We sell teaching robots and parts by catalogue to schools, colleges and small laboratories. Customers ask for a metal tracked chassis with sprung wheels that they can build on, and we have none.

1. Volume: 1,000 a year.
2. It carries 5 kg, centred on a flat area of at least 110 x 170 mm. The load may overhang the tracks.
3. Ready to run, it fits a storage tray 320 mm long, 280 mm wide and 110 mm high, and weighs 2 kg at most.
4. With its load it does 0.5 m/s on a level hard floor, climbs a 1 in 10 ramp and turns on the spot.
5. On a level floor, each loaded wheel can rise 5 mm over a cable. An object 25 mm high and 120 mm wide passes between the tracks at any spring position.
6. The whole loaded weight may land on one wheel without bending anything. Drops with the load on are excluded.
7. It runs on the pack that schools already own: lithium-polymer, 11.1 V, 2.2 Ah, 76 x 34 x 30 mm, XT30 plug. With both drives at rated torque it draws about 31 W and runs for 0.75 hours.
8. The pack comes out without tools and with the load platform in place.
9. One switch, within reach when loaded, cuts both drives. The chassis takes wireless commands and stops within a second of losing them.
10. Two forward lamps use standard 8 mm LEDs.
11. The platform takes a standard hobby servo (body 40 x 20 mm, screw holes 49 x 10 mm apart) and M3 accessories.
12. A teacher can replace a damaged length of track with hand tools.
13. Use is indoors, dry and dusty.

We have a general metalworking shop with machining, sheet work, welding and assembly. Outside suppliers offer casting, plastics and rubber moulding, printing, springs, plating, electronics and catalogue parts.

The designer's answer:

**What the floor asks of the drives**

I take 1.6 kg for the chassis, so the loaded weight is 6.6 x 9.81 = 65 N. With a rolling resistance of a tenth of the weight, level driving needs 3.2 N per track. The 1 in 10 ramp needs 6.4 N.

Turning on the spot is harder, because it drags the wheels sideways. Four wheels a side at 47 mm pitch lie on average 47 mm from the middle. At a friction of 0.6 the drag is 0.6 x 65 x 47 = 1,830 N mm. Over a 205 mm gauge that is 8.9 N per track, or 12.1 N with rolling.

**Two levels between the tracks**

An overhanging load needs a platform above the tracks. The deck's top is at 94 mm, and the space below it holds the electrics. The alternative is to put the battery on the deck behind the load, but even lying flat it reaches 94 + 30 = 124 mm, which breaks the 110 mm limit. So a tray hangs 40 mm below the side plates' flanges on eight brass posts.

Deck, tray and side plates are 2 mm aluminium 5052. At 1,000 a year they are laser cut and folded, which needs no special dies. The posts are pressed into the flanges, so the tray ties both sides together while the deck is off.

**Sprung arms rather than rocking pairs**

Wheels paired on rocking beams need no springs. But at 47 mm pitch a 5 mm cable still lifts the beam's pivot by 2.5 mm, with nothing to soften it. I give each road wheel its own 24 mm arm, leaning 36 degrees forward from plumb. A swing of 26 degrees lifts the axle by 24 x (cos 36 - cos 62) = 8.1 mm.

A tension spring pulls on the arm's tail, 24 mm above the pivot. The front springs have 1.1 N/mm and the rear ones 1.9, because the rear carries the motors and the track's pull. At 9 degrees the eight springs hold about 70 N, so the loaded chassis stands just short of that, with 5.7 mm of lift left. At the upper stops they hold about 140 N. The springs are 4.5 mm across, so that a slack track passes them.

**The overhung wheel**

The wheel's middle stands 25 mm outside the arm. For a hard landing I take 90 N on one wheel, 1.4 times the loaded weight. The moment is 90 x 25.2 = 2,270 N mm. Beside the axle the arm is 11.8 mm wide and 2 mm thick, which gives 6 x 2,270 / (11.8 x 4) = 290 MPa. Soft 304 stainless would yield, so the arm is 301 spring stainless. At 8,000 a year it is blanked in a die.

The 303 axle sees 90 x 10.9 / 6.2 = 158 MPa at the root of its 3.98 mm journal. The arm turns on a greased brass bush between PTFE washers. Its 0.2 mm of end play lets the wheel lean about 0.2 / 12.5 rad, or 0.9 degrees.

**Wheels as pairs of discs**

Each wheel is two 40 mm discs, 17 mm apart on three brass posts, so the track's guide horns can run between them. With 20,000 discs a year, a blanking die suits them. Each disc holds a flanged 4 x 8 x 3 bearing. The end screw seats on the axle and leaves 0.15 mm of float, so no clamping force passes through the balls.

**Hard track, pinned links**

A one-piece rubber belt is quiet, but it can't be repaired in part. It also grips too well: at a friction of 1.0 the turn needs 18 N per track, or 0.37 N m, more than the drive gives. So each track has 64 moulded acetal links of 9.75 mm pitch on headed steel pins. Only the middle knuckle grips the pin's knurl, so pliers and a thin punch push it out. At 128,000 links a year, injection moulding is the clear choice. One link serves both sides.

**Motor and ratio**

The sprocket has 13 teeth and a pitch radius of 20.4 mm. Turning needs 12.1 x 0.0204 = 0.25 N m. A bought 12 V gear motor with a 30:1 gearbox gives 0.3 N m at 1.3 A and 330 rpm unloaded. With a 19:1 gearbox the same motor gives only 0.19 N m. At 50:1 it runs at 198 rpm, or 0.42 m/s, which is too slow.

On 11.1 V with the load, rolling takes 0.07 N m and about 0.36 A. The winding's 5.2 ohm drops 1.9 V, which leaves some 264 rpm, or 0.56 m/s.

An aluminium coupling carries both sprocket discs. The whole sprocket hangs on the gearbox's own bush, which saves an outer bearing but puts the track's pull on that bush. At the bridge's limit that is 0.35 / 0.0204 = 17 N, 27 mm beyond the bush. The maker has yet to state the permitted side load; if it is less, an outer bearing is needed. The discs are laser cut, as there are only two of each per chassis.

At the front, the idler's axle slides in a slot with 5 mm of travel. That takes up about one link's length as the track wears.

**Electrics and leads**

The battery stands on edge in a rubber-lined cradle and slides out rearward between the motors. Its plug lies behind the deck's edge. The leads run through a fuse, the rear-facing switch and one board with two H-bridges. Each bridge limits its motor to 1.5 A, or 0.35 N m. The controller stops both drives after 0.5 s without a command.

A six-core lead serves each motor and its encoder, and a pair of wires each lamp. The motors are fixed to the frame, so no cable crosses a moving joint. The battery and switch connectors differ and can't be swapped.

**Assembly and service**

1. Fit the board, switch, receiver and battery lining to the tray.
2. Build each side on its plate: posts, motor, arms with their wheels, springs, idler, sprocket and track.
3. Screw both sides to the tray from below.
4. Fit the lamps to the deck, plug in the leads and drive the eight deck screws.
5. Slide in the battery and strap it.

Eight screws open the electrics again. Each road wheel comes off with its arm's axle screw once the track is opened.

**Check against the brief**

- Load and area: met. There are 123 mm between the rows of deck screw heads, over a 200 mm length. A wider flat load rests on the heads, 3 mm above the deck. The deck sees about 50 MPa with 50 N at its middle, and yields at about 190.
- Size: met, at 282 x 250 x 97 mm over the screw heads.
- Mass: 1.6 kg estimated, to be weighed.
- Speed: 0.56 m/s estimated, to be tested.
- Ramp: met, with 0.13 N m needed of 0.3.
- Turning: 0.25 N m of 0.3 on a hard floor, to be tested. Grippy carpet at full load may stall it.
- Wheel lift: met with nominal springs, at 5.7 mm when loaded, of 5 needed. Springs 0.5 mm too long still leave about 5.3 mm, but a low spring rate takes more of it, so the tolerances of both are to be worked out before release.
- Passage between the tracks: met. The motors clear the floor by 41.6 mm on the lower stops and 33.5 mm with all arms at the upper ones. They lie behind the last wheels, so the worst case is about 30 mm, with the rearmost arms up and the foremost down.
- Weight on one wheel: the arm and axle hold by calculation, with 290 MPa against 515 for even quarter-hard 301, and 158 against 205 for soft 303. The side plate at the rearmost arm, just beyond the flange's end, the axle's screwed seat and the edges of the PTFE washers are to be tested.
- Running time: 2.2 Ah / 2.8 A = 0.79 hours at 31 W. That needs 95% of the pack's capacity, so it is to be tested on an aged pack. One that holds less misses the 0.75 hours; the buyer has yet to say how worn a pack must still reach them.
- Battery change: met, without tools. The strap closes under the tray, so the user has to reach below. The lead over the pack has to be drawn aside before the pack is lifted.
- Switch: met; it faces rearward, 82 mm above the floor.
- Wireless commands: by a bought Bluetooth receiver. The stop on losing them is set to 0.5 s. Both are to be tested.
- Lamps: met. They look 10 degrees above level, so they light objects ahead rather than the floor.
- Servo and M3 accessories: met for fitting. The board has no output for a servo.
- Track repair: met, with pliers and a thin punch, since the pin's end lies 0.5 mm inside the link.
- Dust: the bearings are shielded, but the pivots and track pins are open. Their wear is to be tested.

There are three more trade-offs. The washers' friction is the only damping, and there are no bump rubbers, which is why loaded drops stay excluded. A wheel at its upper stop passes the one ahead, on its lower stop, by only 0.7 mm. End play can shift each outer disc by 0.016 x 36 = 0.6 mm, so the two may touch. This stays open: the discs must shrink or the arms stand further apart. The first wheel passes the idler by about 2 mm, and by less under hard braking.

design.py (build123d, millimetres) builds the pieces and their assembly, and ends with product, the parts list, where each made piece names the folder of its shop programs. Its other words: bodies: what moves as one, the first standing still; joins: how the copies of a body hold; joints: a tree, each at 0 in the pose drawn; stops: copies that meet at the end of a range; loops: pins that close a linkage; rolls: how it runs on the floor; springs: their two ends; cables: drawn only; order: each copy with the way it comes from, and how far; show: about six seconds of the product at work; along: threaded on before the wire is fixed; carries: the load of its use; yearly: how many are made in a year; spec: the ratings, loads, sizes and flows of such a product; drives: what moves each axis; tools: tool points with their payload. Part 1 of 2:

FILE: design.py
"""Shock-absorbing tracked chassis with two levels and lamps. X is to its left, the lamps look toward -Y."""
import cmath
import math

from build123d import *


SHEET, BEND_R, CUT_PLAY = 2, 2, 0.15
M3_CLEAR, M4_CLEAR, SLEEVE_BORE = 3.4, 4.3, 4.1
SIDES = {"left": 1, "right": -1}

# Track link: along from its own pin, across from between its horns, and up from the pin line toward the tread
PITCH, LINKS = 9.75, 64  # from pin to pin in a taut track
KNUCKLE_R, TREAD_H, HINGE_GAP, LINK_DRAFT = 1.7, 3, 0.3, 3
BAR_FROM, BAR_TO = KNUCKLE_R + HINGE_GAP, 3.6
KNUCKLES = ((-18, -16), (-11.1, -7.9), (-2.4, 2.4), (7.9, 11.1), (16, 18))
FINGER_PLAY = 0.2
FINGERS = [(a[1] + FINGER_PLAY, b[0] - FINGER_PLAY) for a, b in zip(KNUCKLES, KNUCKLES[1:])]
LINK_HALF, WING_TO, WING_GAP = KNUCKLES[-1][1], 22.5, 1.2
RIB_W, RIB_H, RIB_LOW = 0.8, 2.8, 1.1
HORN_L, HORN_W, HORN_H, HORN_AT = 4.4, 2.2, 3.7, 6.4  # they leave the track 1 of side play between the discs
PIN_D, PIN_L, PIN_HEAD_D, PIN_HEAD_H, PIN_POINT = 1.5, 35.5, 2.2, 0.6, 0.3
PIN_TIGHT, PIN_SLIP, PIN_FREE = 1.49, 1.56, 1.7  # holes in the middle knuckle, which grips the pin's knurl, in the other knuckles and in the fingers
FINGER_AT = PITCH - (PIN_FREE - PIN_D) / 2  # the next pin pulls on the far side of the fingers' holes
EJECTOR_D, EJECTOR_DEPTH, EJECTOR_AT = 3.2, 0.15, 19  # the mould's round mark inside the wing
SAG = 5  # of the top run

# Wheels
WHEEL_D, WHEEL_BOLT_R, DISC_HOLE_D, WHEEL_POST_L, POST_AF = 40, 8.7, 3.2, 17, 4.7
WINDOW_HEAD, WINDOW_TAIL = (11.6, 41, 2.8), (13.3, 105, 1.2)  # radius, angle from a screw, end radius
WHEEL_W = WHEEL_POST_L + 2 * SHEET
BEARING_BORE, BEARING_D, BEARING_W, BEARING_RING_D = 4, 8, 3, 5.3  # MF84ZZ
BEARING_FLANGE_D, BEARING_FLANGE_W = 9.2, 0.6
SEAT_D = BEARING_D - 0.01  # press fit
BEARING_PROUD = BEARING_W - BEARING_FLANGE_W - SHEET
SPACER_D, SPACER_L = 5.2, WHEEL_POST_L - 2 * BEARING_FLANGE_W - 0.05  # lies free between the seated bearings, and passes side loads across
AXLE_D, AXLE_L, JOURNAL_D = 6, 13.3, 3.98
WHEEL_FLOAT = 0.15  # the end screw seats on the journal's end, so it clamps no bearing
JOURNAL_L = WHEEL_W + 2 * BEARING_PROUD + WHEEL_FLOAT
AXLE_THREAD_L, END_THREAD_L = 6.5, 7  # M4 and M2.5
AXLE_AF, AXLE_FLATS = 5, (7, 10.5)  # a spanner holds the axle here against both its screws

# Sprocket and coupling
TEETH, SPROCKET_TIP_R, SPROCKET_ROOT_R = 13, 21.8, 18
SPROCKET_BOLT_RS = (10, 11, 11)  # one screw stands further in, so the discs only go together with their teeth in line
TOOTH_ROOT_W, TOOTH_TIP_W = 4, 1.6
SAIL = ((14.5, 29), (15, 76), (10.5, 88))  # corners of a window: radius, angle from a screw
PITCH_R = PITCH / 2 / math.sin(math.pi / TEETH)
COUPLING_D, COUPLING_FLAT, COUPLING_GAP, SET_SCREW_AT = 12, 5, 1.5, 5
COUPLING_BORE_L, COUPLING_THREAD_L = 13, 10

# Swing arms
ARM_L, ARM_LEAN, ARM_SWING, ARM_PITCH, FIRST_PIVOT = 24, 36, 26, 47, -57.5
HEEL_R, TOE_R, TAIL_R, TAIL_L, STOP_R = 8.5, 5.5, 4, 24, 15
# The wheel's overhang cocks the arm between two PTFE thrust washers; their friction, a sixth of the spring's force, is its only damping
THRUST_BORE, THRUST_D, THRUST_T = 8.4, 16, 1  # on the side plate, round the bush's foot
GLIDE_BORE, GLIDE_T, ARM_PLAY = 6.1, 0.5, 0.2  # under the pivot washer; the end play keeps a thick arm free on a short bush
WASHER_D, WASHER_T = 9, 0.8  # ISO 7089 M4
PIVOT_D, BUSH_D, BUSH_FOOT_D, BUSH_FOOT_T = 6, 5.95, 8, 0.8
BUSH_L = THRUST_T + SHEET + GLIDE_T + ARM_PLAY
# Wire, coils and free length: 1.1 N/mm on the two front arms and 1.9 on the two rear ones, which carry the motors and the track's pull.
# Open wound, without initial tension: the chassis alone lifts the arms off their stops, and 5 kg sets them level at 9 degrees
FRONT_SPRING, REAR_SPRING = (0.6, 20, 34.5), (0.7, 24, 34.7)
SPRING_D, HOOK_L = 4.5, 6  # slim enough for a slack track to pass it; the hooks' throats pass the posts' grooves
ANCHOR = (-31, 28)  # from its arm's pivot
SPRING_SPAN = math.dist(ANCHOR, (0, TAIL_L))
SPRING_POST_D, GROOVE_D, GROOVE_W, POST_END, STOP_D = 4, 2.4, 1, 1, 5
RIVET_D, RIVET_HEAD_D, RIVET_HEAD_H = 2.6, 3.8, 0.3  # as set
ARM_AXLE = (-ARM_L * math.sin(math.radians(ARM_LEAN)), -ARM_L * math.cos(math.radians(ARM_LEAN)))
PIVOTS = [FIRST_PIVOT + k * ARM_PITCH for k in range(4)]
WHEEL_Z = TREAD_H + KNUCKLE_R + WHEEL_D / 2
PIVOT_Z = WHEEL_Z - ARM_AXLE[1]

# Side plates: along from the middle, and up from the line of the pivots
FRAME_HALF, PLATE_TOP, FLANGE_HALF, FLANGE_W, LOBE_R = 75.5, 48, 82, 18, 9
PLATE_END = ((FLANGE_HALF, 36, 4), (123, 36, 9), (131, 18, 15), (131, 1, 8), (104, -12, 15), (76, 0, 0))  # corners and their radii
AXIS_UP, MOTOR_Y, SHAFT_OFFSET, MOTOR_BOLT_R, SMALL_MOTOR_BOLTS = 14, 114.5, 7, 13.5, 17
SHAFT_HOLE_D, SMALL_BOSS_D, STOP_WINDOW_W = 11, 7.2, 6
IDLER_SLOT = (111.5, 116.5)  # takes up one link's length, and keeps the idler out of the first wheel's swing, also under load
AXIS_Z, SPROCKET_Y = PIVOT_Z + AXIS_UP, MOTOR_Y + SHAFT_OFFSET
MOTOR_BOLTS = [(MOTOR_BOLT_R * math.cos(a), MOTOR_BOLT_R * math.sin(a)) for a in (math.pi / 3, math.pi, -math.pi / 3)]

# Gear motor 33GB-520 with encoder
GEARBOX_D, GEARBOX_L, CAN_D, CAN_L, ENCODER_L = 33, 21, 32, 24, 11
SHAFT_D, SHAFT_L, SHAFT_FLAT, BOSS_D, BOSS_L, MOTOR_THREAD_L = 5, 15, 2, 9, 2.5, 5

# Deck, apron, lamps and tray
DECK_L, DECK_W, CORNER_R = 200, 140, 5
APRON_W, APRON_BEND_Y, APRON_ANGLE, APRON_L, APRON_CORNER_R = 100, -104, 80, 25, 10
POST_X, POST_YS, TRAY_POST_L, POST_THREAD_L = 64.5, (-63.5, -33.5, 33.5, 63.5), 40, 9
TRAY_POST_AF, SPIGOT_HOLE_D, SPIGOT_D, SPIGOT_L = 5, 4.2, 4.24, 1.8  # the spigot is pressed into the side plate's flange
POSTS = [(s * POST_X, y) for s in SIDES.values() for y in POST_YS]
LAMP_X, LAMP_DOWN, LAMP_THREAD, LAMP_BASE_D, LAMP_RIM_D, LAMP_H, LAMP_BODY_L = 27.5, 11, 12, 14.5, 13.5, 7, 9
LED_D, LED_L, LED_FLANGE_D, LED_FLANGE_H, LED_LEGS, LED_LEG_L = 8, 11, 9, 2, 2.54, 8  # standard 8 mm LED
LED_PLAY, LAMP_PLUG_D = 0.2, 9.4
TRAY_L = 197  # its front is flush with the deck's; the rear clears the motors
DECK_Z = PIVOT_Z + PLATE_TOP  # underside
TRAY_Z = DECK_Z - SHEET - TRAY_POST_L  # upper face
DECK_HOLES = ((22, -19), (22, -28), (32, -31), (45, -31), (26, -66), (32, -61), (45, -61), (20, 52), (30, 38), (42, 38), (30, 70), (58, -10), (58, 20))  # and mirrored
SERVO_CUT, SERVO_BOLTS = (40.5, 20.5), (49, 10)  # standard servo
SWITCH_CUT = (19.2, 12.9)  # KCD1 rocker switch

# Electrics on the tray
BOARD_W, BOARD_L, BOARD_T, BOARD_Y, BOARD_LIFT = 84, 56, 1.6, -2, 3
BOARD_BOLTS = [(x, y) for x in (-22, 22) for y in (-23, 23)]
SOCKETS = {"battery": (-29.5, 17.5), "switch": (-30, 5), "left motor": (32.8, 14), "right motor": (-32.8, -14),
           "left lamp": (-4, -21.7), "right lamp": (-12, -21.7), "receiver": (35.7, -12)}  # the middle of their pins; they open toward the nearest edge
RECEIVER, RECEIVER_AT = (16, 37, 5), (51, 77)
BATTERY, BATTERY_Y, STRAP_Y, STRAP_W, STRAP_T = (30, 76, 34), 72, 65, 20, 1.2  # on edge, so that it slides out between the motors
PAD_W, PAD_T, BATTERY_PLAY = 28, 2, 0.5  # the rubber lining of the battery's cradle
CRADLE_L = BATTERY[1] + 2 * (BATTERY_PLAY + PAD_T)
STOP_H, LIP_H = 14, 7  # the cradle's ends; the battery is lifted over the rear one
BATTERY_STOPS = [(s * 9, BATTERY_Y - CRADLE_L / 2 - POST_AF / 2) for s in SIDES.values()]  # two more wheel posts back the front one
BATTERY_SOCKET, BATTERY_SOCKET_Y = (10.2, 5.2, 5), 105.5  # XT30; its plug lifts off behind the deck
CLIP_W, CLIP_BORE, CLIP_DROP, CLIPS = 10, 3.2, 4, {"left": (23, 90), "right": (-23, 90), "lamps": (32, -52)}  # under the deck
SWITCH_X, SWITCH_UP, SWITCH_TABS, SWITCH_DEPTH = -45, 32, 7, 17.1  # it faces rearward over the right motor, clear of track and payload
PANEL_W, PANEL_H, PANEL_Y = 30, 41, TRAY_L - DECK_L / 2
# Tabs folded up from the tray's rear edge: where the bend starts, the tab's width and its height
TRAY_TABS = {"panel": (SWITCH_X, PANEL_Y - SHEET - BEND_R, PANEL_W, PANEL_H), "lip": (0, BATTERY_Y + CRADLE_L / 2 - BEND_R, PAD_W, LIP_H)}

# Stations outward from the middle
ARM_X = FRAME_HALF + THRUST_T
IDLER_WASHER_D, IDLER_WASHER_T, LOCK_WASHER_D, LOCK_WASHER_T = 16, 1, 7.6, 0.9
IDLER_SPACER_L = THRUST_T + SHEET  # brings the idler out by 3, into line with the other wheels
WHEEL_X = ARM_X + SHEET + AXLE_L + BEARING_PROUD  # inner faces of all wheels and of the sprocket
TRACK_X = WHEEL_X + WHEEL_W / 2
COUPLING_X = FRAME_HALF + COUPLING_GAP
COUPLING_FLAT_FROM = WHEEL_X - COUPLING_X - 0.5
COUPLING_L = WHEEL_X + WHEEL_W - SHEET - COUPLING_X
TAIL_GROOVE = SPRING_D / 2 + 0.1  # above the arm
ANCHOR_GROOVE = TAIL_GROOVE + THRUST_T + SHEET  # above the side plate
SPRING_X = FRAME_HALF + ANCHOR_GROOVE

UP, DOWN = (Align.CENTER, Align.CENTER, Align.MIN), (Align.CENTER, Align.CENTER, Align.MAX)


def polar(radius, degrees):
    return radius * math.cos(math.radians(degrees)), radius * math.sin(math.radians(degrees))


def rounded_polygon(corners):
    """A face through corners (x, y, radius), which run anticlockwise."""
    with BuildSketch(mode=Mode.PRIVATE) as face:
        Polygon(*[c[:2] for c in corners], align=None)
        for x, y, radius in corners:
            if radius:
                fillet(face.vertices().sort_by_distance((x, y, 0))[0], radius)
    return face.sketch


def tapped_hole(d, pitch, depth):
    """A blind tapped hole down from z = 0: thread at its major diameter, tap drill three pitches deeper, drill point."""
    core, floor = (d - pitch) / 2, depth + 3 * pitch
    with BuildPart(mode=Mode.PRIVATE) as hole:
        with BuildSketch(Plane.XZ):
            Polygon((0, 0), (0, -floor - core * math.tan(math.radians(31))), (core, -floor), (core, -depth), (d / 2, -depth), (d / 2, 0), align=None)
        revolve(axis=Axis.Z)
    return hole.part


# ---------------------------------------------------------------- frame

def side_web(top):
    """The upright face of a side plate, up to that height. Both ends have the motor's holes."""
    rear = [*reversed(PLATE_END), (FLANGE_HALF, top, 0)]
    with BuildSketch(mode=Mode.PRIVATE) as web:
        add(rounded_polygon(rear + [(-x, y, r) for x, y, r in reversed(rear)]))
        with Locations(*[(y, 0) for y in PIVOTS]):
            Circle(LOBE_R)
        lobe_roots = [v for v in web.vertices() if any(abs(math.hypot(v.X - y, v.Y) - LOBE_R) < 1e-4 and v.Y > -LOBE_R + 0.1 for y in PIVOTS)]
        fillet(lobe_roots, 2)
        for end in (1, -1):
            with Locations((end * MOTOR_Y, AXIS_UP)):
                with Locations((end * SHAFT_OFFSET, 0)):
                    Circle(SHAFT_HOLE_D / 2, mode=Mode.SUBTRACT)
                with Locations(*[(end * x, y) for x, y in MOTOR_BOLTS], (0, SMALL_MOTOR_BOLTS / 2), (0, -SMALL_MOTOR_BOLTS / 2)):
                    Circle(M3_CLEAR / 2, mode=Mode.SUBTRACT)
        with Locations((MOTOR_Y, AXIS_UP)):
            Circle(SMALL_BOSS_D / 2, mode=Mode.SUBTRACT)  # for a 25 mm gear motor
        with Locations((-sum(IDLER_SLOT) / 2, AXIS_UP)):
            SlotCenterToCenter(IDLER_SLOT[1] - IDLER_SLOT[0], M4_CLEAR, mode=Mode.SUBTRACT)
        with Locations(*[(y, 0) for y in PIVOTS]):
            Circle(M4_CLEAR / 2, mode=Mode.SUBTRACT)
            with Locations(ANCHOR):
                Circle(RIVET_D / 2, mode=Mode.SUBTRACT)
            add(stop_window(), mode=Mode.SUBTRACT)
    return web.sketch


def stop_window():
    """The arm's stop pin swings in it from end to end."""
    inset = math.degrees((STOP_WINDOW_W - STOP_D) / 2 / STOP_R)
    with BuildSketch(mode=Mode.PRIVATE) as window:
        SlotArc(Edge.make_circle(STOP_R, start_angle=90 - ARM_SWING + inset, end_angle=90 - inset), STOP_WINDOW_W)
    return window.sketch


def flange_holes():
    """Along the plate, and inward from its outer face."""
    return [(y, FRAME_HALF - POST_X) for y in POST_YS]


def make_left_side_plate():
    """Outer face on z = 0, flange toward -z."""
    bend_z = PLATE_TOP - SHEET - BEND_R
    with BuildPart() as plate:
        extrude(side_web(bend_z), -SHEET, dir=(0, 0, 1))
        with BuildSketch(Plane.YZ):
            with Locations((bend_z, -SHEET - BEND_R)):
                Circle(BEND_R + SHEET)
                Circle(BEND_R, mode=Mode.SUBTRACT)
                Rectangle(2 * SHEET + BEND_R, 2 * SHEET + BEND_R, align=Align.MIN, mode=Mode.INTERSECT)
            with Locations((PLATE_TOP, -SHEET - BEND_R)):
                Rectangle(SHEET, FLANGE_W - SHEET - BEND_R, align=Align.MAX)
        extrude(amount=FLANGE_HALF, both=True)
        with Locations(*[Location((y, PLATE_TOP, -inward), (-90, 0, 0)) for y, inward in flange_holes()]):
            Hole(SPIGOT_HOLE_D / 2, SHEET)
    return plate.part


def make_right_side_plate():
    with BuildPart() as plate:
        add(mirror(make_left_side_plate(), Plane.XY, mode=Mode.PRIVATE))
    return plate.part


def deck_face():
    """The level part of the deck, up to the apron's bend."""
    with BuildSketch(mode=Mode.PRIVATE) as face:
        RectangleRounded(DECK_W, DECK_L, CORNER_R)
        with Locations((0, APRON_BEND_Y)):
            Rectangle(APRON_W, CORNER_R, align=(Align.CENTER, Align.MIN))
        with Locations(*POSTS, *[(s * x, y) for s in (1, -1) for x, y in DECK_HOLES]):
            Circle(M3_CLEAR / 2, mode=Mode.SUBTRACT)
        RectangleRounded(*SERVO_CUT, 1, mode=Mode.SUBTRACT)
        with GridLocations(*SERVO_BOLTS, 2, 2):
            Circle(M3_CLEAR / 2, mode=Mode.SUBTRACT)
        with Locations((0, 80)):
            RectangleRounded(*SWITCH_CUT, 1, mode=Mode.SUBTRACT)
        with Locations((0, -57), (0, 60)):
            Circle(5, mode=Mode.SUBTRACT)  # cable ports
        with Locations(*[Location((s * 53, e * 81), s * e * -45) for s in (1, -1) for e in (1, -1)]):
            SlotOverall(19, M3_CLEAR, mode=Mode.SUBTRACT)
    return face.sketch


def apron_face():
    """The flat of the apron, from its bend at y = 0 toward -y."""
    with BuildSketch(mode=Mode.PRIVATE) as face:
        Rectangle(APRON_W, APRON_L, align=(Align.CENTER, Align.MAX))
        fillet(face.vertices().group_by(Axis.Y)[0], APRON_CORNER_R)
        with Locations((LAMP_X, -LAMP_DOWN), (-LAMP_X, -LAMP_DOWN)):
            Circle(LAMP_THREAD / 2 + CUT_PLAY, mode=Mode.SUBTRACT)
    return face.sketch


APRON = Pos(0, APRON_BEND_Y, -BEND_R) * Rot(APRON_ANGLE, 0, 0) * Pos(0, 0, BEND_R)  # its inner face, on the deck


def make_deck():
    with BuildPart() as deck:
        extrude(deck_face(), SHEET)
        with BuildSketch(Plane.XZ.offset(-APRON_BEND_Y)):
            Rectangle(APRON_W, SHEET, align=(Align.CENTER, Align.MIN))
        revolve(axis=Axis((0, APRON_BEND_Y, -BEND_R), (1, 0, 0)), revolution_arc=APRON_ANGLE)
        extrude(APRON * apron_face(), SHEET)
    return deck.part


def tab_face(name):
    """The flat of a tab, from the end of its bend toward +y."""
    *_, width, height = TRAY_TABS[name]
    with BuildSketch(mode=Mode.PRIVATE) as face:
        Rectangle(width, height - BEND_R, align=(Align.CENTER, Align.MIN))
        fillet(face.vertices().group_by(Axis.Y)[-1], 1)
        if name == "panel":
            with Locations((0, SWITCH_UP - BEND_R)):
                Rectangle(*SWITCH_CUT, mode=Mode.SUBTRACT)
    return face.sketch


def tray_face():
    """The level part of the tray, up to the bends of its tabs."""
    with BuildSketch(mode=Mode.PRIVATE) as face:
        with Locations((0, (TRAY_L - DECK_L) / 2)):
            RectangleRounded(DECK_W, TRAY_L, 2)
        with Locations(TRAY_TABS["lip"][:2]):
            Rectangle(PAD_W, BATTERY[1] / 2, align=(Align.CENTER, Align.MAX))  # a tongue between the motors
        with Locations(TRAY_TABS["panel"][:2]):  # the panel is cut free, with a relief on both sides
            Rectangle(PANEL_W + 2 * SHEET, PANEL_H, align=(Align.CENTER, Align.MIN), mode=Mode.SUBTRACT)
            with GridLocations(PANEL_W + SHEET, 1, 2, 1):
                SlotOverall(2 * SHEET, SHEET, rotation=90, mode=Mode.SUBTRACT)
        with Locations((0, -66)):
            SlotOverall(30, 5, mode=Mode.SUBTRACT)
        with Locations((34, -54), (-34, -54)):
            SlotOverall(34, 4, mode=Mode.SUBTRACT)
        with Locations((0, -46)):
            SlotOverall(30, 4, mode=Mode.SUBTRACT)
        with Locations(*POSTS, *BATTERY_STOPS, *[(x, BOARD_Y + y) for x, y in BOARD_BOLTS]):
            Circle(M3_CLEAR / 2, mode=Mode.SUBTRACT)
        with Locations(*[(s * (BATTERY[0] + STRAP_T) / 2, STRAP_Y) for s in (1, -1)]):
            SlotOverall(STRAP_W + 4, 3, rotation=90, mode=Mode.SUBTRACT)  # for the battery strap
    return face.sketch


def make_tray():
    """One tab stops the battery at the rear, the other carries the main switch."""
    outside = SHEET + BEND_R
    with BuildPart() as tray:
        extrude(tray_face(), SHEET)
        for name, (x, y, width, height) in TRAY_TABS.items():
            place = Pos(x, y)
            with BuildSketch(Plane(place * Plane.XZ.location)):
                Rectangle(width, SHEET, align=(Align.CENTER, Align.MIN))
            revolve(axis=(place * Pos(0, 0, outside)).x_axis, revolution_arc=90)
            extrude(place * Pos(0, outside, outside) * Rot(90, 0, 0) * tab_face(name), SHEET)
    return tray.part


def make_tray_post():
    """Fast in its side plate, so that the tray ties both sides together while the deck is off."""
    with BuildPart() as post:
        with BuildSketch():
            RegularPolygon(TRAY_POST_AF / 2, 6, major_radius=False)
        extrude(amount=TRAY_POST_L)
        Cylinder(SPIGOT_D / 2, TRAY_POST_L + SPIGOT_L, align=UP)
        chamfer(post.edges().sort_by(Axis.Z)[-1], 0.3)
        with Locations(Pos(0, 0, TRAY_POST_L + SPIGOT_L), Rot(180, 0, 0)):
            add(tapped_hole(3, 0.5, POST_THREAD_L), mode=Mode.SUBTRACT)
    return post.part


# ---------------------------------------------------------------- suspension

def make_swing_arm():
    """Pivot at the origin, tail up, axle forward and down."""
    with BuildPart() as arm:
        with BuildSketch() as outline:
            Circle(HEEL_R)
            for (x, y), radius in ((ARM_AXLE, TOE_R), ((0, TAIL_L), TAIL_R)):
                way, lean = math.degrees(math.atan2(y, x)), math.degrees(math.acos((HEEL_R - radius) / math.hypot(x, y)))
                near, far = [polar(HEEL_R, way + s * lean) for s in (1, -1)], [polar(radius, way + s * lean) for s in (-1, 1)]
                Polygon(*near, *[(x + u, y + v) for u, v in far], align=None)
                with Locations((x, y)):
                    Circle(radius)
            fillet(outline.vertices().sort_by_distance((-HEEL_R, 3, 0))[0], 4)
        extrude(amount=SHEET)
        Hole(PIVOT_D / 2)
        with Locations(ARM_AXLE):
            Hole(M4_CLEAR / 2)
        with Locations((0, STOP_R), (0, TAIL_L)):
            Hole(RIVET_D / 2)
    return arm.part


def make_pivot_bush():
    """The pivot screw clamps the bush, not the arm or its thrust washers. The journal is greased."""
    with BuildPart() as bush:
        Cylinder(BUSH_FOOT_D / 2, BUSH_FOOT_T, align=UP)
        Cylinder(BUSH_D / 2, BUSH_L, align=UP)
        chamfer(bush.edges().sort_by(Axis.Z)[-1], 0.2)
        Hole(SLEEVE_BORE / 2)
    return bush.part


SET_TAIL = ((0, -SHEET - RIVET_HEAD_H), (RIVET_HEAD_D / 2, -SHEET - RIVET_HEAD_H), (RIVET_HEAD_D / 2, -SHEET), (RIVET_D / 2, -SHEET), (RIVET_D / 2, 0))


def make_stop_pin(tail=SET_TAIL):
    """Shoulder on z = 0, riveted into the arm below it."""
    length = THRUST_T + SHEET
    with BuildPart() as pin:
        with BuildSketch(Plane.XZ):
            Polygon(*tail, (STOP_D / 2, 0), (STOP_D / 2, length), (0, length), align=None)
        revolve(axis=Axis.Z)
    return pin.part


def spring_post(groove_at, tail):
    """Shoulder on z = 0, riveted into the sheet below it; the spring's hook lies in the groove."""
    length = groove_at + GROOVE_W / 2 + POST_END
    with BuildPart() as post:
        with BuildSketch(Plane.XZ):
            Polygon(*tail, (SPRING_POST_D / 2, 0), (SPRING_POST_D / 2, length), (0, length), align=None)
            with Locations((GROOVE_D / 2, groove_at)):
                Rectangle(SPRING_POST_D, GROOVE_W, align=(Align.MIN, Align.CENTER), mode=Mode.SUBTRACT)
        revolve(axis=Axis.Z)
    return post.part


def make_tail_post(tail=SET_TAIL):
    return spring_post(TAIL_GROOVE, tail)


def make_anchor_post(tail=SET_TAIL):
    return spring_post(ANCHOR_GROOVE, tail)


def make_idler_spacer():
    """Bridges the slot, and stands in for the arm that the idler hasn't."""
    with BuildPart() as spacer:
        Cylinder(IDLER_WASHER_D / 2, IDLER_SPACER_L, align=UP)
        Hole(SLEEVE_BORE / 2)
    return spacer.part


def hook_reach(wire):
    """How far a hook stands beyond the middle of its post."""
    return GROOVE_D / 2 + wire


def fitted_length(wire):
    return SPRING_SPAN + 2 * hook_reach(wire)


def tension_spring(wire):
    """The coils as a plain tube, with an open half hook at each end; both throats look toward -x."""
    length, radius = fitted_length(wire), (SPRING_D - wire) / 2 - 0.02
    with BuildPart() as spring:
        with Locations((0, 0, length / 2)):
            Cylinder(SPRING_D / 2, length - 2 * HOOK_L)
            Hole(SPRING_D / 2 - wire - 0.1)
        with BuildLine(Plane.XZ) as hook:
            leg = Line((radius, HOOK_L + wire), (radius, radius + wire / 2))
            JernArc(leg @ 1, leg % 1, radius, -180)
        with BuildSketch(Plane.XY.offset(HOOK_L + wire)):
            with Locations((radius, 0)):
                Circle(wire / 2)
        mirror(sweep(path=hook.line), Plane.XY.offset(length / 2))
    return spring.part


def make_spring():
    return tension_spring(FRONT_SPRING[0])


def make_rear_spring():
    return tension_spring(REAR_SPRING[0])


def make_axle():
    with BuildPart() as axle:
        with BuildSketch(Plane.XZ):
            end = AXLE_L + JOURNAL_L
            Polygon((0, 0), (AXLE_D / 2, 0), (AXLE_D / 2, AXLE_L - 0.4), (SPACER_D / 2, AXLE_L), (JOURNAL_D / 2, AXLE_L),
                    (JOURNAL_D / 2, end - 0.3), (JOURNAL_D / 2 - 0.3, end), (0, end), align=None)
        revolve(axis=Axis.Z)
        with Locations(Rot(180, 0, 0)):
            add(tapped_hole(4, 0.7, AXLE_THREAD_L), mode=Mode.SUBTRACT)
        with Locations((0, 0, end)):
            add(tapped_hole(2.5, 0.45, END_THREAD_L), mode=Mode.SUBTRACT)
        with Locations((0, 0, AXLE_FLATS[0])), PolarLocations(AXLE_AF / 2, 2):
            Box(AXLE_D, AXLE_D, AXLE_FLATS[1] - AXLE_FLATS[0], align=(Align.MIN, Align.CENTER, Align.MIN), mode=Mode.SUBTRACT)
    return axle.part


def make_bearing_spacer():
    with BuildPart() as spacer:
        Cylinder(SPACER_D / 2, SPACER_L, align=UP)
        Hole(SLEEVE_BORE / 2)
    return spacer.part


# ---------------------------------------------------------------- wheels and drive

def wheel_window():
    """A comma: two round ends, joined by arcs."""
    (r1, a1, head), (r2, a2, tail) = WINDOW_HEAD, WINDOW_TAIL
    c1, c2, middle = cmath.rect(r1, math.radians(a1)), cmath.rect(r2, math.radians(a2)), (a1 + a2) / 2
    ends = [(c + size * cmath.rect(1, cmath.phase(c) + turn)) for c, size, turns in ((c1, head, (0, -1.7, -3.5)), (c2, tail, (2.8, 1.5, 0))) for turn in turns]
    a, b, c, d, e, f = [(p.real, p.imag) for p in ends]
    with BuildSketch(mode=Mode.PRIVATE) as window:
        with BuildLine():
            ThreePointArc(a, b, c)
            ThreePointArc(c, polar((r1 - head + r2 - tail) / 2, middle), d)
            ThreePointArc(d, e, f)
            ThreePointArc(f, polar((r1 + head + r2 + tail) / 2, middle), a)
        make_face()
    return window.sketch


def make_wheel_disc():
    with BuildPart() as disc:
        with BuildSketch():
            Circle(WHEEL_D / 2)
            with PolarLocations(0, 3):
                add(wheel_window(), mode=Mode.SUBTRACT)
        extrude(amount=SHEET)
        Hole(SEAT_D / 2)
        with PolarLocations(WHEEL_BOLT_R, 3):
            Hole(DISC_HOLE_D / 2)
    return disc.part


def make_wheel_post():
    with BuildPart() as post:
        with BuildSketch():
            RegularPolygon(POST_AF / 2, 6, major_radius=False)
        extrude(amount=WHEEL_POST_L)
        Hole(1.5)  # M3 through
    return post.part


def sprocket_face():
    """Teeth, windows and screw holes; the first tooth and the first screw lie on +x."""
    root = math.sqrt(SPROCKET_ROOT_R ** 2 - TOOTH_ROOT_W ** 2 / 4) - 0.3
    with BuildSketch(mode=Mode.PRIVATE) as sail:
        with BuildLine():
            tip, outer, inner = [polar(*corner) for corner in SAIL]
            RadiusArc(tip, outer, -SAIL[1][0])
            Line(outer, inner)
            RadiusArc(inner, tip, 30)
        make_face()
        fillet(sail.vertices(), 0.4)
    with BuildSketch(mode=Mode.PRIVATE) as face:
        Circle(SPROCKET_ROOT_R)
        with PolarLocations(0, TEETH):
            add(rounded_polygon([(root, -TOOTH_ROOT_W / 2, 0), (SPROCKET_TIP_R, -TOOTH_TIP_W / 2, 0.5), (SPROCKET_TIP_R, TOOTH_TIP_W / 2, 0.5), (root, TOOTH_ROOT_W / 2, 0)]))
        fillet([v for v in face.vertices() if abs(math.hypot(v.X, v.Y) - SPROCKET_ROOT_R) < 1e-4], 0.5)
        with PolarLocations(0, 3):
            add(sail.sketch, mode=Mode.SUBTRACT)
        with Locations(*[polar(radius, 120 * k) for k, radius in enumerate(SPROCKET_BOLT_RS)]):
            Circle(DISC_HOLE_D / 2, mode=Mode.SUBTRACT)
    return face.sketch


def make_outer_sprocket():
    with BuildPart() as disc:
        extrude(sprocket_face(), SHEET, dir=(0, 0, 1))
        Hole(M4_CLEAR / 2)
    return disc.part


def make_inner_sprocket():
    with BuildPart() as disc:
        extrude(sprocket_face(), SHEET, dir=(0, 0, 1))
        with BuildSketch():  # the coupling's flat drives this hole
            Circle(COUPLING_D / 2 + CUT_PLAY)
            with Locations((COUPLING_FLAT + CUT_PLAY, 0)):
                Rectangle(COUPLING_D, COUPLING_D, align=(Align.MIN, Align.CENTER), mode=Mode.SUBTRACT)
        extrude(amount=SHEET, mode=Mode.SUBTRACT)
    return disc.part


def make_coupling():
    with BuildPart() as coupling:
        Cylinder(COUPLING_D / 2, COUPLING_L, align=UP)
        chamfer(coupling.edges().filter_by(GeomType.CIRCLE), 0.4)
        with Locations((COUPLING_FLAT, 0, COUPLING_FLAT_FROM)):
            Box(COUPLING_D, COUPLING_D, COUPLING_L, align=(Align.MIN, Align.CENTER, Align.MIN), mode=Mode.SUBTRACT)
        with BuildSketch(Plane.XZ):  # reamed for the 5 mm motor shaft, with the drill's point beyond
            drill, floor = SHAFT_D / 2 - 0.1, COUPLING_BORE_L + 0.6
            Polygon((0, 0), (SHAFT_D / 2, 0), (SHAFT_D / 2, COUPLING_BORE_L), (drill, COUPLING_BORE_L), (drill, floor), (0, floor + drill * math.tan(math.radians(31))), align=None)
        revolve(axis=Axis.Z, mode=Mode.SUBTRACT)
        with Locations((0, 0, COUPLING_L)):
            add(tapped_hole(4, 0.7, COUPLING_THREAD_L), mode=Mode.SUBTRACT)
        with Locations(Location((0, 0, SET_SCREW_AT), (0, 90, 0))):
            Cylinder(1.5, COUPLING_D, align=UP, mode=Mode.SUBTRACT)  # M3 set screw
    return coupling.part


# ---------------------------------------------------------------- track

def across(y):
    """The plane of a link's side view at y; it extrudes toward -y."""
    return Plane.XZ.offset(-y)


def make_track_link():
    """Own pin on the y axis, the next link's at x = PITCH; tread up, horn down, wing toward -y."""
    plate_end = PITCH - BAR_FROM
    with BuildPart() as link:
        with Locations((BAR_FROM, 0, 0)):
            Box(BAR_TO - BAR_FROM, 2 * LINK_HALF, KNUCKLE_R, align=(Align.MIN, Align.CENTER, Align.MAX))
            Box(plate_end - BAR_FROM, 2 * FINGERS[2][0], KNUCKLE_R, align=(Align.MIN, Align.CENTER, Align.MAX))
        for y0, y1 in KNUCKLES:
            with BuildSketch(across(y1)):
                Circle(KNUCKLE_R)
                Rectangle(BAR_FROM, KNUCKLE_R, align=(Align.MIN, Align.MAX))
            extrude(amount=y1 - y0)
        for y0, y1 in FINGERS:
            with BuildSketch(across(y1)):
                with Locations((FINGER_AT, 0)):
                    Circle(KNUCKLE_R)
                    Rectangle(FINGER_AT - BAR_TO, KNUCKLE_R, align=Align.MAX)
            extrude(amount=y1 - y0)
            for y in (y1, y0 + RIB_W):
                with BuildSketch(across(y)):
                    with BuildLine():
                        Polyline((BAR_TO - 0.5, RIB_H), (BAR_TO - 0.5, 0), (FINGER_AT, 0), (FINGER_AT, RIB_LOW), (BAR_TO + 2.6, RIB_LOW))
                        TangentArc((BAR_TO + 2.6, RIB_LOW), (BAR_TO - 0.5, RIB_H), tangent=(-1, 0))
                    make_face()
                extrude(amount=RIB_W)
        with BuildSketch():  # stepped tread bar
            with Locations((BAR_FROM, 0)):
                Rectangle(BAR_TO - BAR_FROM, 2 * LINK_HALF, align=(Align.MIN, Align.CENTER))
            for y0, y1 in KNUCKLES:
                with Locations((0.4, y0)):
                    Rectangle(BAR_FROM, y1 - y0, align=Align.MIN)
        extrude(amount=TREAD_H, taper=LINK_DRAFT)
        wing_root = FINGERS[0][0]
        extrude(rounded_polygon([(WING_GAP, -WING_TO, 0.8), (PITCH - WING_GAP, -WING_TO, 0.8), (PITCH - WING_GAP, -LINK_HALF - 1.2, 0), (plate_end, -LINK_HALF - HINGE_GAP, 0),
                                 (plate_end, wing_root, 0), (BAR_FROM, wing_root, 0), (BAR_FROM, -LINK_HALF, 0), (WING_GAP, -LINK_HALF, 0)]), KNUCKLE_R, dir=(0, 0, -1))
        for y in (HORN_AT, -HORN_AT):  # guide horns, which run between the discs
            with BuildSketch(Plane.XY.offset(-KNUCKLE_R)):
                with Locations((PITCH / 2, y)):
                    RectangleRounded(HORN_L, HORN_W, 0.5)
            with BuildSketch(Plane.XY.offset(-KNUCKLE_R - HORN_H)):
                with Locations((PITCH / 2, y)):
                    RectangleRounded(HORN_L - 1.4, HORN_W - 0.8, 0.5)
            loft()
        with Locations((PITCH / 2, -EJECTOR_AT, -KNUCKLE_R)):
            Cylinder(EJECTOR_D / 2, EJECTOR_DEPTH, align=UP, mode=Mode.SUBTRACT)
        for y0, y1 in KNUCKLES:
            with BuildSketch(across(y1)):
                Circle((PIN_TIGHT if y0 < 0 < y1 else PIN_SLIP) / 2)
            extrude(amount=y1 - y0, mode=Mode.SUBTRACT)
        with Locations(Location((FINGER_AT, 0, 0), (90, 0, 0))):
            Cylinder(PIN_FREE / 2, 2 * LINK_HALF, mode=Mode.SUBTRACT)
    return link.part


def make_track_pin():
    """Head above z = 0. It slips through all but the middle knuckle, where its diamond knurl holds it; pliers set it and push it out."""
    with BuildPart() as pin:
        Cylinder(PIN_HEAD_D / 2, PIN_HEAD_H, align=UP)
        Cylinder(PIN_D / 2, PIN_L, align=DOWN)
        chamfer(pin.edges().sort_by(Axis.Z)[0], PIN_POINT)
        fillet(pin.edges().sort_by(Axis.Z)[-1], 0.2)
    return pin.part


# The track's way, in the side view: a point is the complex number Y + iZ.
RIM_R = WHEEL_D / 2 + KNUCKLE_R
IDLER_PITCH_R = math.hypot(RIM_R, PITCH / 2)
ROAD_WHEELS = [complex(y + ARM_AXLE[0], WHEEL_Z) for y in PIVOTS]
SPROCKET = complex(SPROCKET_Y, AXIS_Z)


def bisection(too_small, low, high):
    for _ in range(50):
        low, high = ((low + high) / 2, high) if too_small((low + high) / 2) else (low, (low + high) / 2)
    return low


def wrap(pin, road_wheel, centre, radius, way):
    """Pins from one on the ground, under the last road wheel and up round an end wheel; way 1 is rearward."""
    pins = [pin]
    while not (pin.imag > centre.imag and way * cmath.phase((pin - centre) / 1j) > -math.radians(6.5)):
        reach = abs(centre - pin)
        if reach ** 2 < radius ** 2 + PITCH ** 2:
            off = math.acos((reach ** 2 + PITCH ** 2 - radius ** 2) / (2 * reach * PITCH))
        else:
            off = math.asin(radius / reach)
        step = (centre - pin) / reach * cmath.rect(1, -way * off)
        if pin.imag < road_wheel.imag:
            under = (road_wheel - pin) / abs(road_wheel - pin) * cmath.rect(1, -way * math.asin(min(1, RIM_R / abs(road_wheel - pin))))
            step = under if way * cmath.phase(under / step) < 0 else step
        pin += PITCH * step
        pins.append(pin)
    return pins


def track_pins(run, idler_y):
    """All pins in running order, from the one that lies on the ground at Y = run. The top run hangs in an arc."""
    first = complex(run, TREAD_H)
    rear = wrap(first, ROAD_WHEELS[-1], SPROCKET, PITCH_R, 1)
    front = wrap(first, ROAD_WHEELS[0], complex(idler_y, AXIS_Z), IDLER_PITCH_R, -1)
    count, span = LINKS + 2 - len(rear) - len(front), front[-1] - rear[-1]
    bend = bisection(lambda a: PITCH * math.sin(count * a / 2) / math.sin(a / 2) > abs(span), 1e-9, 0.1)
    for k in range(count - 1):
        rear.append(rear[-1] + PITCH * span / abs(span) * cmath.rect(1, bend * ((count - 1) / 2 - k)))
    return rear + front[:0:-1]


def sag(pins):
    return AXIS_Z + (PITCH_R + IDLER_PITCH_R) / 2 - max(p.imag for p in pins if abs(p.real) < PITCH)


TRACK_START = -1
IDLER_Y = bisection(lambda y: sag(track_pins(TRACK_START, y)) < SAG, -IDLER_SLOT[1], -IDLER_SLOT[0])
PINS = track_pins(TRACK_START, IDLER_Y)


# ---------------------------------------------------------------- bought parts

HEADS = {3: (5.5, 3, 2.5), 4: (7, 4, 3)}  # ISO 4762: head, its height, key


def socket_screw(d, length):
    head_d, head_h, key = HEADS[d]
    with BuildPart() as screw:
        Cylinder(head_d / 2, head_h, align=UP)
        Cylinder(d / 2, length, align=DOWN)
        chamfer(screw.edges().sort_by(Axis.Z)[-1], d / 12)
        chamfer(screw.edges().sort_by(Axis.Z)[0], 0.12 * d)
        with BuildSketch(Plane.XY.offset(head_h)):
            RegularPolygon(key / 2, 6, major_radius=False)
        extrude(amount=-0.55 * head_h, mode=Mode.SUBTRACT)
    return screw.part


def make_axle_end_screw():
    d, length, head_d, head_h, key = 2.5, 6, 4.7, 1.4, 1.5  # ISO 7380
    with BuildPart() as screw:
        with BuildSketch(Plane.XZ):
            with BuildLine():
                crown, rim = (0.63 * key, head_h), (head_d / 2, d / 10)
                Polyline(crown, (0, head_h), (0, -length), (0.38 * d, -length), (d / 2, 0.12 * d - length), (d / 2, 0), (head_d / 2, 0), rim)
                RadiusArc(rim, crown, -1.2 * d)
            make_face()
        revolve(axis=Axis.Z)
        with BuildSketch(Plane.XY.offset(head_h)):
            RegularPolygon(key / 2, 6, major_radius=False)
        extrude(amount=-0.65 * head_h, mode=Mode.SUBTRACT)
    return screw.part


def make_set_screw():
    """ISO 4026 M3 x 4."""
    with BuildPart() as screw:
        Cylinder(1.5, 4, align=DOWN)
        chamfer(screw.edges().sort_by(Axis.Z)[0], 0.36)
        with BuildSketch():
            RegularPolygon(0.75, 6, major_radius=False)
        extrude(amount=-1.5, mode=Mode.SUBTRACT)
    return screw.part


def nut(d, flats, height, collar=0):
    with BuildPart() as part:
        with BuildSketch():
            RegularPolygon(flats / 2, 6, major_radius=False)
        extrude(amount=height)
        if collar:
            Cylinder(flats / 2 - 0.2, height + collar, align=UP)
            fillet(part.edges().sort_by(Axis.Z)[-1], 0.5)
        Hole(d / 2)
    return part.part


def ring(bore, outside, height):
    with BuildPart() as part:
        Cylinder(outside / 2, height, align=UP)
        Hole(bore / 2)
    return part.part


def make_bearing_outer():
    """Outer ring with its flange on z = 0, and the shields."""
    with BuildPart() as outer:
        Cylinder(BEARING_D / 2, BEARING_W, align=UP)
        Cylinder(BEARING_FLANGE_D / 2, BEARING_FLANGE_W, align=UP)
        with Locations(Pos(0, 0, BEARING_W), Rot(180, 0, 0)):
            Cylinder(BEARING_D / 2 - 0.5, 0.25, align=DOWN, mode=Mode.SUBTRACT)
        Hole(BEARING_RING_D / 2)
    return outer.part


def make_gear_motor():
    """Face on z = 0 and shaft on the z axis; the gearbox lies toward -x."""
    with BuildPart() as motor:
        with Locations((-SHAFT_OFFSET, 0)):
            Cylinder(GEARBOX_D / 2, GEARBOX_L, align=DOWN)
            Cylinder(CAN_D / 2, GEARBOX_L + CAN_L, align=DOWN)
        chamfer(motor.edges().filter_by(GeomType.CIRCLE).group_by(SortBy.RADIUS)[-1], 0.4)
        Cylinder(BOSS_D / 2, BOSS_L, align=UP)
        with Locations(*[(x - SHAFT_OFFSET, y) for x, y in MOTOR_BOLTS]):
            Cylinder(1.5, MOTOR_THREAD_L, align=DOWN, mode=Mode.SUBTRACT)
        Cylinder(SHAFT_D / 2 + 0.02, 24, mode=Mode.SUBTRACT)
    return motor.part


def make_motor_shaft():
    with BuildPart() as shaft:
        with Locations((0, 0, -12)):
            Cylinder(SHAFT_D / 2 - 0.01, SHAFT_L + 12, align=UP)
        chamfer(shaft.edges().sort_by(Axis.Z)[-1], 0.3)
        with Locations((SHAFT_FLAT, 0, BOSS_L + 1.5)):
            Box(SHAFT_D, SHAFT_D, SHAFT_L, align=(Align.MIN, Align.CENTER, Align.MIN), mode=Mode.SUBTRACT)
    return shaft.part


ENCODER_SOCKET = CAN_D / 2 + 3


def make_encoder():
    """The cap over the Hall board and its magnet, with a six-pin socket toward -x."""
    with BuildPart() as cap:
        Cylinder(CAN_D / 2, ENCODER_L, align=DOWN)
        fillet(cap.edges().sort_by(Axis.Z)[0], 1.5)
        with Locations((0, 0, -ENCODER_L / 2)):
            Box(ENCODER_SOCKET, 17.4, 5.8, align=(Align.MAX, Align.CENTER, Align.CENTER))
        with Locations((-ENCODER_SOCKET, 0, -ENCODER_L / 2)):
            Box(2, 15.8, 4.2, mode=Mode.SUBTRACT)
    return cap.part


LED_BACK = LAMP_H + 0.5 - LED_L


def make_lamp_holder():
    """A chromed reflector with an M12 x 0.75 body below z = 0. The LED goes in from behind, up to its flange."""
    bore, socket, shoulder = (LED_D + LED_PLAY) / 2, LAMP_PLUG_D / 2, LED_BACK + LED_FLANGE_H
    with BuildPart() as holder:
        with BuildSketch(Plane.XZ):
            Polygon((socket, -LAMP_BODY_L), (LAMP_THREAD / 2, -LAMP_BODY_L), (LAMP_THREAD / 2, 0), (LAMP_BASE_D / 2, 0), (LAMP_BASE_D / 2, 1),
                    (LAMP_RIM_D / 2, LAMP_H), (LAMP_RIM_D / 2 - 0.5, LAMP_H), (bore, 2), (bore, shoulder), (socket, shoulder), align=None)
        revolve(axis=Axis.Z)
    return holder.part


def make_led():
    with BuildPart() as led:
        Cylinder(LED_FLANGE_D / 2, LED_FLANGE_H, align=UP)
        Cylinder(LED_D / 2, LED_L - LED_D / 2, align=UP)
        with Locations((0, 0, LED_L - LED_D / 2)):
            Sphere(LED_D / 2)
        with GridLocations(LED_LEGS, 1, 2, 1):
            Box(0.6, 0.6, LED_LEG_L, align=DOWN)
    return led.part


def make_lamp_plug():
    """Comes with the holder: it keeps the LED on its shoulder, and its legs apart."""
    with BuildPart() as plug:
        Cylinder(LAMP_PLUG_D / 2 + 0.02, LED_BACK + LAMP_BODY_L, align=DOWN)
        chamfer(plug.edges().sort_by(Axis.Z)[-1], 0.4)
        with GridLocations(LED_LEGS, 1, 2, 1):
            Hole(0.5)
    return plug.part


def make_switch():
    """KCD1 rocker switch, panel face on z = 0."""
    with BuildPart() as switch:
        Box(19, 12.7, 11, align=DOWN)
        Box(21, 15, 2, align=UP)
        with GridLocations(SWITCH_TABS, 1, 2, 1):
            Box(0.8, 4.8, SWITCH_DEPTH, align=DOWN)
        with BuildSketch(Plane.XZ):
            Polygon((-8.3, 2), (8.3, 2), (8.3, 5.1), (-8.3, 2.1), align=None)
        extrude(amount=5, both=True)
    return switch.part


def make_battery():
    with BuildPart() as pack:
        Box(*BATTERY, align=UP)
        fillet(pack.edges().filter_by(Axis.Y), 3)
        with Locations((0, BATTERY_SOCKET_Y - BATTERY_Y, BATTERY[2])):
            Box(*BATTERY_SOCKET, align=DOWN, mode=Mode.SUBTRACT)
    return pack.part


def make_battery_pad():
    """One strip lines the cradle's floor and both its ends."""
    front, rear = -CRADLE_L / 2, CRADLE_L / 2
    with BuildPart() as pad:
        with BuildSketch(Plane.YZ):
            add(rounded_polygon([(front, 0, BEND_R), (rear, 0, BEND_R), (rear, LIP_H, 0), (rear - PAD_T, LIP_H, 0), (rear - PAD_T, PAD_T, 0),
                                 (front + PAD_T, PAD_T, 0), (front + PAD_T, STOP_H, 0), (front, STOP_H, 0)]))
        extrude(amount=PAD_W / 2, both=True)
    return pad.part


def make_cable_clip():
    """Sticky face on z = 0; the lead is pushed in through the slit."""
    with BuildPart() as clip:
        with BuildSketch(Plane.XZ):
            with Locations((0, -CLIP_DROP)):
                Circle(CLIP_BORE / 2 + 1)
                Rectangle(2, CLIP_DROP, align=(Align.CENTER, Align.MIN))
                Circle(CLIP_BORE / 2, mode=Mode.SUBTRACT)
                Rectangle(0.8, CLIP_BORE, align=(Align.CENTER, Align.MAX), mode=Mode.SUBTRACT)
        extrude(amount=2, both=True)
        Box(CLIP_W, CLIP_W, 1.2, align=DOWN)
    return clip.part


def make_receiver():
    with BuildPart() as receiver:
        Box(*RECEIVER, align=UP)
        fillet(receiver.edges().filter_by(Axis.Y), 1)
    return receiver.part


def make_battery_strap():
    """Round the battery and, through the slots, under the tray, where it is closed."""
    inside = SHEET + PAD_T + BATTERY[2]
    with BuildPart() as strap:
        with BuildSketch(Plane.XZ):
            with Locations((0, inside / 2 - SHEET)):
                RectangleRounded(BATTERY[0] + 2 * STRAP_T, inside + 2 * STRAP_T, STRAP_T)
                Rectangle(BATTERY[0], inside, mode=Mode.SUBTRACT)
        extrude(amount=STRAP_W / 2, both=True)
    return strap.part


def make_driver_board():
    with BuildPart() as board:
        with BuildSketch():
            RectangleRounded(BOARD_W, BOARD_L, 2)
            with Locations(*BOARD_BOLTS):
                Circle(1.6, mode=Mode.SUBTRACT)
        extrude(amount=BOARD_T)
    return board.part


# ---------------------------------------------------------------- places

def outward(side, x, at, turn=0):
    """At x from the middle and at = Y + iZ, with z pointing outward; turn lifts the own x axis from +Y toward +Z."""
    return Plane((side * x, at.real, at.imag), x_dir=(0, *polar(1, turn)), z_dir=(side, 0, 0)).location


def inward(side, x, at, turn=0):
    return outward(side, x, at, turn) * Rot(180, 0, 0)


def flat_on(side, x, at, turn=0):
    """A flat piece whose inner face lies at x, the same way round on both sides."""
    return outward(1, x if side > 0 else -x - SHEET, at, turn)


def round_about(at, radii, turn):
    return [(at + cmath.rect(radius, math.radians(turn + 120 * k)), turn + 120 * k) for k, radius in enumerate(radii)]


def spring_ends(pivot, wire):
    """The tips of its hooks, at the anchor post and at the tail post."""
    anchor, tail = pivot + complex(*ANCHOR), pivot + TAIL_L * 1j
    beyond = (tail - anchor) / SPRING_SPAN * hook_reach(wire)
    return anchor - beyond, tail + beyond


def spring_place(side, pivot, wire):
    """With the throats of its hooks downward."""
    start, end = spring_ends(pivot, wire)
    way = end - start
    return Plane((side * SPRING_X, start.real, start.imag), x_dir=(0, -way.imag, way.real), z_dir=(0, way.real, way.imag)).location


def link_ends(side, pins):
    """Each link's own pin and the next: one link serves both sides, so its tread points the other way on the left."""
    return [(a, b)[::-side] for a, b in zip(pins, pins[1:] + pins[:1])]

def link_place(side, own, other):
    way = (other - own) / PITCH
    tread = way * 1j * side
    return Plane((side * TRACK_X, own.real, own.imag), x_dir=(0, way.real, way.imag), z_dir=(0, tread.real, tread.imag)).location


def seated_link(pins):
    """The first link whose two pins lie on the sprocket's pitch circle."""
    return next(k for k, p in enumerate(pins) if abs(abs(p - SPROCKET) - PITCH_R) < 1e-6)


def sprocket_turn(side, pins):
    """A tooth stands in the middle of the seated link's window."""
    own, other = link_ends(side, pins)[seated_link(pins)]
    return math.degrees(cmath.phase(own + (other - own) * (BAR_TO + PITCH - KNUCKLE_R) / 2 / PITCH - SPROCKET))


IDLER = complex(IDLER_Y, AXIS_Z)
ARMS = [(side, complex(y, PIVOT_Z)) for side in SIDES.values() for y in PIVOTS]  # all on their lower stops, with the wheels level
WHEEL_TURNS = {1: ((77, 1), (22, -1), (118, 1), (21, -1), (86, 1)), -1: ((56, 1), (124, -1), (77, 1), (37, -1), (41, 1))}
WHEELS = [(side, WHEEL_X, at, *pose) for side in SIDES.values() for at, pose in zip([*ROAD_WHEELS, IDLER], WHEEL_TURNS[side])]
SPROCKETS = [(side, WHEEL_X, SPROCKET, sprocket_turn(side, PINS)) for side in SIDES.values()]
DISC_BOLTS = [(side, x, *bolt) for side, x, at, turn, _ in WHEELS for bolt in round_about(at, [WHEEL_BOLT_R] * 3, turn)]
DISC_BOLTS += [(side, x, *bolt) for side, x, at, turn in SPROCKETS for bolt in round_about(at, SPROCKET_BOLT_RS, turn)]
WHEEL_POSTS = [outward(side, x + SHEET, at, turn + 30) for side, x, at, turn in DISC_BOLTS] + [Pos(x, y, TRAY_Z) for x, y in BATTERY_STOPS]
BEARINGS = [place for side, x, at, *_ in WHEELS for place in (inward(side, x + SHEET + BEARING_FLANGE_W, at), outward(side, x + WHEEL_W - SHEET - BEARING_FLANGE_W, at))]
TAILS = [(side, at + TAIL_L * 1j) for side, at in ARMS]
ANCHORS = [(side, at + complex(*ANCHOR)) for side, at in ARMS]
LAMPS = [Pos(0, 0, DECK_Z) * APRON * Pos(side * LAMP_X, -LAMP_DOWN, SHEET) for side in SIDES.values()]
INSIDE_X, BOARD_Z, BATTERY_Z = FRAME_HALF - SHEET, TRAY_Z + BOARD_LIFT, TRAY_Z + PAD_T
SWITCH_Z, GLIDE_X, PIVOT_WASHER_X = TRAY_Z + SWITCH_UP, ARM_X + SHEET + ARM_PLAY, FRAME_HALF + BUSH_L
MOTOR_BACK_X = INSIDE_X - GEARBOX_L - CAN_L


def disc_place(side, x, at, turn, face):
    return outward(face, face * side * (x + SHEET / 2) - SHEET / 2, at, turn)


if __name__ == "__main__":
    m3x6, m3x8, m3x10, m3x12 = [socket_screw(3, length) for length in (6, 8, 10, 12)]
    end_screw, stop_pin, tail_post, anchor_post = make_axle_end_screw(), make_stop_pin(), make_tail_post(), make_anchor_post()
    m4x8, m4x10, m4x12 = [socket_screw(4, length) for length in (8, 10, 12)]
    m3_nut, m4_nut, lamp_nut = nut(3, 5.5, 2.4, 1.6), nut(4, 7, 3.2, 1.8), nut(LAMP_THREAD, 14, 2.5)
    washer, idler_washer, board_spacer = ring(4.3, WASHER_D, WASHER_T), ring(4.3, IDLER_WASHER_D, IDLER_WASHER_T), ring(3.2, 6, BOARD_LIFT)
    thrust_washer, glide_washer, lock_washer = ring(THRUST_BORE, THRUST_D, THRUST_T), ring(GLIDE_BORE, WASHER_D, GLIDE_T), ring(SLEEVE_BORE, LOCK_WASHER_D, LOCK_WASHER_T)
    idler_spacer, clip, rear_spring, lamp_plug = make_idler_spacer(), make_cable_clip(), make_rear_spring(), make_lamp_plug()
    bearing_outer, bearing_inner = make_bearing_outer(), ring(BEARING_BORE, BEARING_RING_D, BEARING_W)
    tray_post, arm, bush, spring, axle, spacer = make_tray_post(), make_swing_arm(), make_pivot_bush(), make_spring(), make_axle(), make_bearing_spacer()
    disc, wheel_post, link, pin = make_wheel_disc(), make_wheel_post(), make_track_link(), make_track_pin()
    inner_sprocket, outer_sprocket, coupling, set_screw = make_inner_sprocket(), make_outer_sprocket(), make_coupling(), make_set_screw()
    motor, shaft, encoder, lamp_holder, led = make_gear_motor(), make_motor_shaft(), make_encoder(), make_lamp_holder(), make_led()
    assembly = Compound(children=[
        Pos(0, 0, DECK_Z) * make_deck(),  # Deck-1
        outward(1, FRAME_HALF, PIVOT_Z * 1j) * make_left_side_plate(),  # Left side plate-1
        outward(1, -FRAME_HALF, PIVOT_Z * 1j) * make_right_side_plate(),  # Right side plate-1
        Pos(0, 0, TRAY_Z - SHEET) * make_tray(),  # Tray-1
        *[Pos(x, y, TRAY_Z) * tray_post for x, y in POSTS],  # Tray post
        *[Pos(x, y, DECK_Z + SHEET) * m3x10 for x, y in POSTS],  # Deck screw
        *[Pos(x, y, TRAY_Z - SHEET) * Rot(180, 0, 0) * m3x8 for x, y in POSTS + BATTERY_STOPS],  # Tray screw
        *[place * lamp_holder for place in LAMPS],  # Lamp holder
        *[place * Pos(0, 0, LED_BACK) * led for place in LAMPS],  # LED
        *[place * Pos(0, 0, LED_BACK) * lamp_plug for place in LAMPS],  # Lamp plug
        *[place * Pos(0, 0, -SHEET) * Rot(180, 0, 0) * lamp_nut for place in LAMPS],  # Lamp nut
        *[flat_on(side, ARM_X, at) * arm for side, at in ARMS],  # Swing arm
        *[outward(side, FRAME_HALF, at) * bush for side, at in ARMS],  # Pivot bush
        *[outward(side, FRAME_HALF, at) * thrust_washer for side, at in ARMS],  # Inner thrust washer
        *[outward(side, GLIDE_X, at) * glide_washer for side, at in ARMS],  # Outer thrust washer
        *[outward(side, PIVOT_WASHER_X, at) * washer for side, at in ARMS],  # Pivot washer
        *[outward(side, PIVOT_WASHER_X + WASHER_T, at) * m4x12 for side, at in ARMS],  # Pivot screw
        *[inward(side, INSIDE_X, at) * m4_nut for side, at in ARMS],  # Pivot nut
        *[inward(side, ARM_X, at + STOP_R * 1j) * stop_pin for side, at in ARMS],  # Stop pin
        *[outward(side, ARM_X + SHEET, at) * tail_post for side, at in TAILS],  # Tail post
        *[outward(side, FRAME_HALF, at) * anchor_post for side, at in ANCHORS],  # Anchor post
        *[spring_place(side, at, FRONT_SPRING[0]) * spring for side, at in ARMS if at.real < 0],  # Spring
        *[spring_place(side, at, REAR_SPRING[0]) * rear_spring for side, at in ARMS if at.real > 0],  # Rear spring
        *[disc_place(side, x + far, *pose) * disc for side, x, *pose in WHEELS for far in (0, WHEEL_W - SHEET)],  # Wheel disc
        *[place * wheel_post for place in WHEEL_POSTS],  # Wheel post
        *[place * m3x8 for side, x, at, turn in DISC_BOLTS for place in (inward(side, x, at), outward(side, x + WHEEL_W, at))],  # Disc screw
        *[place * bearing_outer for place in BEARINGS],  # Bearing outer ring
        *[place * bearing_inner for place in BEARINGS],  # Bearing inner ring
        *[outward(side, x + SHEET + BEARING_FLANGE_W, at) * spacer for side, x, at, *_ in WHEELS],  # Bearing spacer
        *[outward(side, x - BEARING_PROUD - AXLE_L, at) * axle for side, x, at, *_ in WHEELS],  # Axle
        *[outward(side, x - BEARING_PROUD + JOURNAL_L, at) * end_screw for side, x, at, *_ in WHEELS],  # Axle end screw
        *[inward(side, ARM_X, at) * lock_washer for side in SIDES.values() for at in ROAD_WHEELS],  # Axle lock washer
        *[inward(side, ARM_X - LOCK_WASHER_T, at) * m4x8 for side in SIDES.values() for at in ROAD_WHEELS],  # Axle screw
        *[outward(side, FRAME_HALF, IDLER) * idler_spacer for side in SIDES.values()],  # Idler spacer
        *[inward(side, INSIDE_X, IDLER) * idler_washer for side in SIDES.values()],  # Idler washer
        *[inward(side, INSIDE_X - IDLER_WASHER_T, IDLER) * lock_washer for side in SIDES.values()],  # Idler lock washer
        *[inward(side, INSIDE_X - IDLER_WASHER_T - LOCK_WASHER_T, IDLER) * m4x12 for side in SIDES.values()],  # Idler screw
        *[outward(side, INSIDE_X, SPROCKET) * motor for side in SIDES.values()],  # Gear motor
        *[outward(side, MOTOR_BACK_X, SPROCKET - SHAFT_OFFSET, -90) * encoder for side in SIDES.values()],  # Encoder
        *[outward(side, INSIDE_X, at, turn) * shaft for side, x, at, turn in SPROCKETS],  # Motor shaft
        *[outward(side, FRAME_HALF, complex(MOTOR_Y + y, AXIS_Z + z)) * m3x6 for side in SIDES.values() for y, z in MOTOR_BOLTS],  # Motor screw
        *[outward(side, COUPLING_X, at, turn) * coupling for side, x, at, turn in SPROCKETS],  # Coupling
        *[outward(side, COUPLING_X + SET_SCREW_AT, at, turn) * Rot(0, 90, 0) * Pos(0, 0, SHAFT_FLAT + 4) * set_screw for side, x, at, turn in SPROCKETS],  # Set screw
        *[outward(side, x, at, turn) * inner_sprocket for side, x, at, turn in SPROCKETS],  # Inner sprocket
        *[outward(side, x + WHEEL_W - SHEET, at, turn) * outer_sprocket for side, x, at, turn in SPROCKETS],  # Outer sprocket
        *[outward(side, x + WHEEL_W, at) * m4x10 for side, x, at, turn in SPROCKETS],  # Sprocket screw
        *[link_place(side, *ends) * link for side in SIDES.values() for ends in link_ends(side, PINS)],  # Track link
